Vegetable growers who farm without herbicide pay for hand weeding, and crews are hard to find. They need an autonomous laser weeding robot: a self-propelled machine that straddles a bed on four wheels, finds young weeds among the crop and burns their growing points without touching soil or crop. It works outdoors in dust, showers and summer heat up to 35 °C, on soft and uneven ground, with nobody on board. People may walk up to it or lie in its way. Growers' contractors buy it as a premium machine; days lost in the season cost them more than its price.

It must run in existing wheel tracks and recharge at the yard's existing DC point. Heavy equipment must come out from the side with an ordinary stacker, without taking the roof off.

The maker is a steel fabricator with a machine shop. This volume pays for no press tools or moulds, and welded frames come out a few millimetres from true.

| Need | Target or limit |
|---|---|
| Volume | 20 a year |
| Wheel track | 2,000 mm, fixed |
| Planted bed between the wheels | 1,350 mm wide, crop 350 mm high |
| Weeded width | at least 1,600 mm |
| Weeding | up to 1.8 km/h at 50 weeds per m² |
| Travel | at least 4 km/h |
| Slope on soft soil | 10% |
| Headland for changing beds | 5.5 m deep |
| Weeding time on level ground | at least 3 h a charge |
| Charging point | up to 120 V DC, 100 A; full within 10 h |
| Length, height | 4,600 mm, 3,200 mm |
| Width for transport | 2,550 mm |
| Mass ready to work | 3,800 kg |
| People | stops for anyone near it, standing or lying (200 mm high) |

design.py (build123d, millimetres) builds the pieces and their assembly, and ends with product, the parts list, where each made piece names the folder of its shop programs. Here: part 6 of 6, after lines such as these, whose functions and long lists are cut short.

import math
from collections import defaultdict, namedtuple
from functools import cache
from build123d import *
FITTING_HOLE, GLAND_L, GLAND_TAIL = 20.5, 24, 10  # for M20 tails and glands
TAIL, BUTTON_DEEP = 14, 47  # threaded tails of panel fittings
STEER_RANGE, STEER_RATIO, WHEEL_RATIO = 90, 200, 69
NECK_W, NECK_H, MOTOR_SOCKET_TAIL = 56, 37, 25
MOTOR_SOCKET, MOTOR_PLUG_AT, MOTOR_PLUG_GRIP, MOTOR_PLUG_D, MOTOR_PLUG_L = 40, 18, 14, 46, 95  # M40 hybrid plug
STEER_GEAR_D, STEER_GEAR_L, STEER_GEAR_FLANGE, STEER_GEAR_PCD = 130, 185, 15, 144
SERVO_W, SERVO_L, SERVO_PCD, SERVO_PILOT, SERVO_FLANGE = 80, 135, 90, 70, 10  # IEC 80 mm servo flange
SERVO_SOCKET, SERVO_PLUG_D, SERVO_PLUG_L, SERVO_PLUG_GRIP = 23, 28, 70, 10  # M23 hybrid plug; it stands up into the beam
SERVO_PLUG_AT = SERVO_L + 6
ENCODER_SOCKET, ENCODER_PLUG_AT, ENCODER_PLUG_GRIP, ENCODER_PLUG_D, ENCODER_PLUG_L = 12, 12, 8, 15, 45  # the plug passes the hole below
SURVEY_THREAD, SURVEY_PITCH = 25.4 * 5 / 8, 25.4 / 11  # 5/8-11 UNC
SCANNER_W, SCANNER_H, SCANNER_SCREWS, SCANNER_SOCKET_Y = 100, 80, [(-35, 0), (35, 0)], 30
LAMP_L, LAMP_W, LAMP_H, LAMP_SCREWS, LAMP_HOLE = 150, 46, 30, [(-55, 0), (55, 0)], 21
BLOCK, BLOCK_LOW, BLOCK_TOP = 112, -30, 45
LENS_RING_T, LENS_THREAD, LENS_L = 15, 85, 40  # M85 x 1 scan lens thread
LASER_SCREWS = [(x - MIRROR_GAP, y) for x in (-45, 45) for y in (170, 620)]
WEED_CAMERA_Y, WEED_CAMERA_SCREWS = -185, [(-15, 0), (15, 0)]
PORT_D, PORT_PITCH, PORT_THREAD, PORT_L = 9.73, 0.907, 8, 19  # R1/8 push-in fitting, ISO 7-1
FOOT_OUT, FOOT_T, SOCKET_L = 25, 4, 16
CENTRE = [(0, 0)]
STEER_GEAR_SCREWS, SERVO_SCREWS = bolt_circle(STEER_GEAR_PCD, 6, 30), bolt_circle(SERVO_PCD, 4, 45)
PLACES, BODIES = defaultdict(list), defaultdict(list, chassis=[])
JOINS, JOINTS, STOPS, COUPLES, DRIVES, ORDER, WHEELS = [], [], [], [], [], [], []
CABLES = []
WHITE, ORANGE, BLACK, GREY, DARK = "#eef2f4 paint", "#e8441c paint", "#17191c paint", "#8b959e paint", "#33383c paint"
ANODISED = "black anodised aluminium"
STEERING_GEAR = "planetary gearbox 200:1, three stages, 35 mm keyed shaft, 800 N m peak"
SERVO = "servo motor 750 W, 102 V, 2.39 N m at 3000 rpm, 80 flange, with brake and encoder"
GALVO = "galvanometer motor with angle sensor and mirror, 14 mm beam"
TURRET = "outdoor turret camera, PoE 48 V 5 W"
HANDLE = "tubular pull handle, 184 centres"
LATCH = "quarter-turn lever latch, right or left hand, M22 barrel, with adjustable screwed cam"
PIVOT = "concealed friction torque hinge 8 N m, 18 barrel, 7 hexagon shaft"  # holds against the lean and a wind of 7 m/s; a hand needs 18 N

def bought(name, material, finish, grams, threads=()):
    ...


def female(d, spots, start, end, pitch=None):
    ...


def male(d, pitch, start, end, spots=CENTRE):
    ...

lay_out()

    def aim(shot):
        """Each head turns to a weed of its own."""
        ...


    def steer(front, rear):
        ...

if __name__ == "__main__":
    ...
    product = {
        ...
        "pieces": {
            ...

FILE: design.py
            "Steering gearbox case": bought(STEERING_GEAR, "steel C45", "steel", 12700, female(6, SERVO_SCREWS, STEER_GEAR_L, STEER_GEAR_L - 14)),
            "Steering gearbox shaft": bought(STEERING_GEAR, "alloy steel 42CrMo4", "steel", 3800),
            "Steering gearbox sun": bought(STEERING_GEAR, "alloy steel 42CrMo4", "steel", 270),
            "Steering servo case": bought(SERVO, "aluminium 6061-T6", BLACK, 3200, male(SERVO_SOCKET, 1, SERVO_PLUG_AT, SERVO_L + SOCKET_L)),
            "Steering servo shaft": bought(SERVO, "steel C45", "steel", 280),
            "Servo plug": bought("hybrid servo cable plug M23x1, keyed, 30 A, IP67", "zinc", "nickel", 130, female(SERVO_SOCKET, CENTRE, 0, SERVO_PLUG_GRIP, 1)),
            "Motor socket": bought("hybrid motor socket M40x1.5 with M25x1.5 tail, keyed, 70 A, IP67", "zinc", "nickel", 150,
                                   male(MOTOR_SOCKET_TAIL, 1.5, 0, -GLAND_TAIL) + male(MOTOR_SOCKET, 1.5, MOTOR_PLUG_AT - 4, MOTOR_PLUG_AT + MOTOR_PLUG_GRIP)),
            "Motor plug": bought("hybrid motor cable plug M40x1.5, keyed, 70 A, IP67", "zinc", "nickel", 380, female(MOTOR_SOCKET, CENTRE, 0, MOTOR_PLUG_GRIP, 1.5)),
            "Encoder socket": bought("circular panel socket M12 A, 8 pins, with M20x1.5 tail, 30 V 2 A, IP67", "brass C360", "nickel", 35,
                                     male(20, 1.5, 0, -GLAND_TAIL) + male(ENCODER_SOCKET, 1, -GLAND_TAIL, -ENCODER_PLUG_AT - ENCODER_PLUG_GRIP)),
            "Encoder plug": bought("moulded cable plug M12 A, 8 pins, straight, 30 V 2 A, IP67", "PA6", "black plastic", 15, female(ENCODER_SOCKET, CENTRE, 0, ENCODER_PLUG_GRIP, 1)),
            "Laser": bought("sealed RF carbon dioxide laser, 150 W beam at 10.6 um, 48 V 32 A, water-cooled, with shutter", "aluminium 6061-T6", "aluminium", 17000, female(8, LASER_SCREWS, BLOCK_TOP, BLOCK_TOP - 16)),
            "Galvanometer stator": bought(GALVO, "steel C45", "nickel", 170),
            "First mirror": bought(GALVO, "stainless steel 304", "gold", 10),
            "Second mirror": bought(GALVO, "stainless steel 304", "gold", 12),
            "Scan lens": bought("flat-field zinc selenide scan lens with a window of 100 clear, 500 x 500 field, M85x1", "aluminium 6061-T6", ANODISED, 650, male(LENS_THREAD, 1, 0, 10)),
            "Weed camera": bought("global-shutter camera, 5 MP, PoE 48 V 4 W, with C-mount lens", "aluminium 6061-T6", ANODISED, 330, female(4, WEED_CAMERA_SCREWS, 0, -8)),
            "Air fitting": bought("push-in pneumatic fitting R1/8, 8 mm tube, straight", "brass C360", "nickel", 16, male(PORT_D, PORT_PITCH, 0, -PORT_THREAD)),
            "Air manifold": bought("push-in air manifold, 20 mm inlet, eight 8 mm outlets", "aluminium 6061-T6", "aluminium", 230),
            "Lamp": bought("LED flood lamp 24 V 15 W, IP67, loop-through", "aluminium 6061-T6", "#9a9ca0 paint", 320, female(6, LAMP_SCREWS, 0, 12)),
            "Light bar": bought("LED light bar 24 V 90 W with a separately fed amber warning flasher, 4 W, IP67", "aluminium 6061-T6", DARK, 2200),
            "Satellite antenna": bought("RTK survey antenna, 5/8-11 mount", "ASA", "white plastic", 450, female(SURVEY_THREAD, CENTRE, 0, 18, SURVEY_PITCH)),
            "Puck aerial": bought("4G puck aerial, M20 mount", "ASA", "white plastic", 220, male(20, 1.5, 0, -TAIL)),
            "Whip aerial": bought("fibreglass radio aerial, M20 mount", "ASA", "white plastic", 160, male(20, 1.5, 0, -TAIL)),
            "Ultrasonic sensor": bought("ultrasonic range sensor 24 V 1 W, IP67", "PBT-GF30", "light grey plastic", 60, male(20, 1.5, 0, -TAIL)),
            "Safety scanner": bought("outdoor safety scanner, PL d, 270 degrees, 4 m field, two safety outputs, 24 V 5 W", "aluminium 6061-T6", BLACK, 800, female(6, SCANNER_SCREWS, 0, -12)),
            "Sounder": bought("pulsed panel sounder 22 mm, 24 V 1 W, IP65", "PA6", "black plastic", 30, male(22, 1, 0, -TAIL)),
            "Turret camera body": bought(TURRET, "aluminium 6061-T6", WHITE, 380, male(20, 1.5, 0, -TAIL)),
            "Turret camera lens": bought(TURRET, "PC", "black plastic", 20),
            "Stop button": bought("emergency stop button 22 mm, 40 mm head, twist release, 2 NC", "PA6", "red plastic", 70, male(22, 1, 0, -TAIL)),
            "Reset button": bought("industrial push button 22 mm, momentary, 1 NO, lit 24 V, IP67", "PA6", "blue plastic", 50, male(22, 1, 0, -TAIL)),
            "Key switch": bought("key switch 22 mm, off - run - laser, three contacts, 24 V 3 A", "zinc", "chrome", 80, male(22, 1, 0, -TAIL)),
            "Charging socket": bought("capped DC charging socket 120 V 100 A, with earth, CAN and a pilot contact that breaks first, IP67", "PA6-GF30 V0", "black plastic", 450, male(40, 1.5, 0, -TAIL)),
            "Handle post": bought(HANDLE, "PA6-GF30", "black plastic", 45, female(6, CENTRE, 0, 12)),
            "Handle bar": bought(HANDLE, "aluminium 6061-T6", WHITE, 90),
            "Friction pivot body": bought(PIVOT, "zinc", "zinc steel", 65),
            "Friction pivot shaft": bought(PIVOT, "stainless steel 420", "stainless steel", 19),
            "Latch body": bought(LATCH, "zinc", BLACK, 190, male(22, 1, 0, -TAIL)),
            "Left latch body": bought(LATCH, "zinc", BLACK, 190, male(22, 1, 0, -TAIL)),
            "Latch handle": bought(LATCH, "zinc", BLACK, 120),
            "Latch cam": bought(LATCH, "mild steel S235", "zinc steel", 24),
            "Battery": bought("lithium iron phosphate battery 102 V 200 Ah, with management system on CAN, thermistors and fuse", "steel DC01", DARK, 160000),
            "Chiller": bought("water chiller, 3 kW cooling, 102 V DC 12 A, with ducted fans, pump, flow switch and tank, filled", "steel DC01", "light grey paint", 58000),
            "Purge blower": bought("filtered purge blower 24 V 120 W, 9 L/s at 4.5 kPa", "aluminium 6061-T6", GREY, 6000),
            "Filter fan": bought("filter fan 24 V 40 W, 300 m3/h, for a 224 square hole, IP55", "ASA", "black plastic", 2000),
            "Distribution unit": bought("fused distribution unit 120 V 400 A, with hand isolator, isolated 24 V 2 A standby supply, main and charge contactors, "
                                        "two drive and two laser safety contactors with mirror contacts, precharge, insulation monitor and CAN", "aluminium 6061-T6", ORANGE, 20000),
            "Servo drive": bought("twin servo drive 102 V, 80 A and 25 A peak, CAN, brake outputs with their own 24 V input, two-channel safe torque off", "aluminium 6061-T6", ANODISED, 4200),
            "Laser supply": bought("DC converter 102 V to 48 V 35 A, 5 s start delay", "aluminium 6061-T6", "aluminium", 3000),
            "Galvanometer driver": bought("two-axis galvanometer driver 24 V 2 A, with looped-through 10 A supply and bus, laser gate and trigger outputs", "aluminium 6061-T6", "blue paint", 380),
            "Computer": bought("rugged GPU computer 24 V 450 W, with 10 Gbit Ethernet, CAN and 4G", "aluminium 6061-T6", ANODISED, 14000),
            "Scan controller": bought("eight-head scan and trigger controller 24 V 30 W", "aluminium 6061-T6", "aluminium", 3500),
            "Ethernet switch": bought("PoE switch, nine gigabit ports and a 10 Gbit uplink, 24 V 60 W", "aluminium 6061-T6", DARK, 1300),
            "Satellite receiver": bought("two-antenna RTK receiver with inertial unit and radio, 24 V 6 W", "aluminium 6061-T6", "blue paint", 700),
            "Safety relay": bought("modular two-channel safety relay with monitored reset, radio stop and start, inputs for four scanners and contactor read-back, "
                                   "timed outputs and two 8 A force-guided contacts, 24 V 10 W", "aluminium 6061-T6", "yellow paint", 900),
            "Converter": bought("DC converter 102 V to 24 V 100 A, with permanent fused outputs and others switched by CAN", "aluminium 6061-T6", "aluminium", 6200),
        },
        "bodies": BODIES,
        "joins": JOINS,
        "joints": JOINTS,
        "stops": STOPS,
        "couples": COUPLES,
        "drives": DRIVES,
        "rolls": {"along": [0, -1, 0], "wheels": WHEELS},
        # 102 V bus (117 V charged, isolated from the frame), 360 A at most: four fused batteries of 200 Ah (90 A, 2 x 25 mm2) meet at the
        #   distribution unit's hand isolator. Behind it an isolated 24 V standby supply (2 A) feeds the key, whose first position closes the
        #   main contactor. That feeds the 24 V converter (20 A) and four chillers (12 A), each by its own fuse and 2 x 4 mm2, and two pairs
        #   of safety contactors: one for the four servo drives (39 A, 70 A peak, 2 x 10 mm2), one for the eight laser supplies (17 A, 2 x 4 mm2).
        # Charging, 100 A by 2 x 25 mm2: the socket is dead until its pilot is closed and the batteries agree over CAN; then the charge contactor
        #   closes. The pilot breaks before the power pins part, and while a plug is in, it holds both pairs of safety contactors open.
        # 48 V, 32 A a head: each laser supply to its laser (2 x 10 mm2).
        # 24 V, 78 A. The converter's permanent outputs feed computer, safety relay with its scanners and the eight brakes (5 A), interlock board, scan
        #   controller, switch and three filter fans (5 A). The computer switches the others: purge blower, two light bars, the guard's lamps, each
        #   bank's strobe board with eight lamps (5 A), and its four galvanometer drivers (8 A, looped through their supply sockets by 2 x 1.5 mm2).
        #   The computer (19 A) has a 25 A fuse and 2 x 4 mm2.
        # 48 V PoE, 0.8 A: the switch to eight weed cameras and the turret camera. Each has a gigabit port, and the uplink 10 Gbit: 23 frames a second.
        #   The receiver is fed along its link to the computer.
        # Each leg's servo drive runs the wheel motor (31 A, 58 A peak) with its 24 V brake, Hall sensors and 5 V encoder (17 mm hybrid lead,
        #   4 x 6 mm2), the steering servo with its brake and encoder (9 mm hybrid), and reads the kingpin's ring encoder (4 mm).
        #   All three unplug at the leg: M40 on the motor's cap, M23 and M12 inside the beam. CAN joins computer, drives, distribution unit and batteries.
        # Each head's galvanometer driver runs two galvanometers with their angle sensors and gates the laser (4 mm each); a bus from the scan
        #   controller passes the four drivers of a bank, and the last triggers its strobe board. Chiller fans and pumps run from their own chiller.
        # Four stop buttons, four safety scanners, the radio stop and the two ultrasonic sensors go to the safety relay, which reports to the computer.
        #   A trip opens both safe torque off channels of each drive and, by two contacts in series, the brakes' only supply (7 mm lead to each drive),
        #   so that the springs stop the machine. The drives' contactors open 1 s later: the batteries hold the DC links until the wheels stand.
        #   The trip also drops both channels of the interlock board. Each holds one of the two laser contactors, and only with the key at its second
        #   position; the first also needs coolant flow. Each holds itself, and stays off once broken. All contactors and relays are read back.
        # Nothing starts by itself, after a trip or at power-on (ISO 13849-1 5.2.2, IEC 60825-1): the reset button on the rear wall is pressed and
        #   let go; within 30 s, with all fields clear, the radio handset confirms it from outside. Only then comes the start signal of 5 s that sets
        #   the board's relays and sounds the warning, before drives and lasers have power. The light bars flash amber for as long as the machine can
        #   move or fire, and the sounder goes on while a laser channel is closed.
        "cables": CABLES,
        "order": ORDER,
        "show": [
            {"light": True, "seconds": 0.3},
            *[{"move": {"roll": 300 * shot, **aim(shot)}, "seconds": 0.6, "steady": True} for shot in (1, 2, 3, 4)],  # weeding at 1.8 km/h
            {"move": steer(STEER_RANGE, STEER_RANGE), "seconds": 3},  # sideways to the next rows
        ],
        "spec": {"grams": 3000000, "volts": 102},
    }
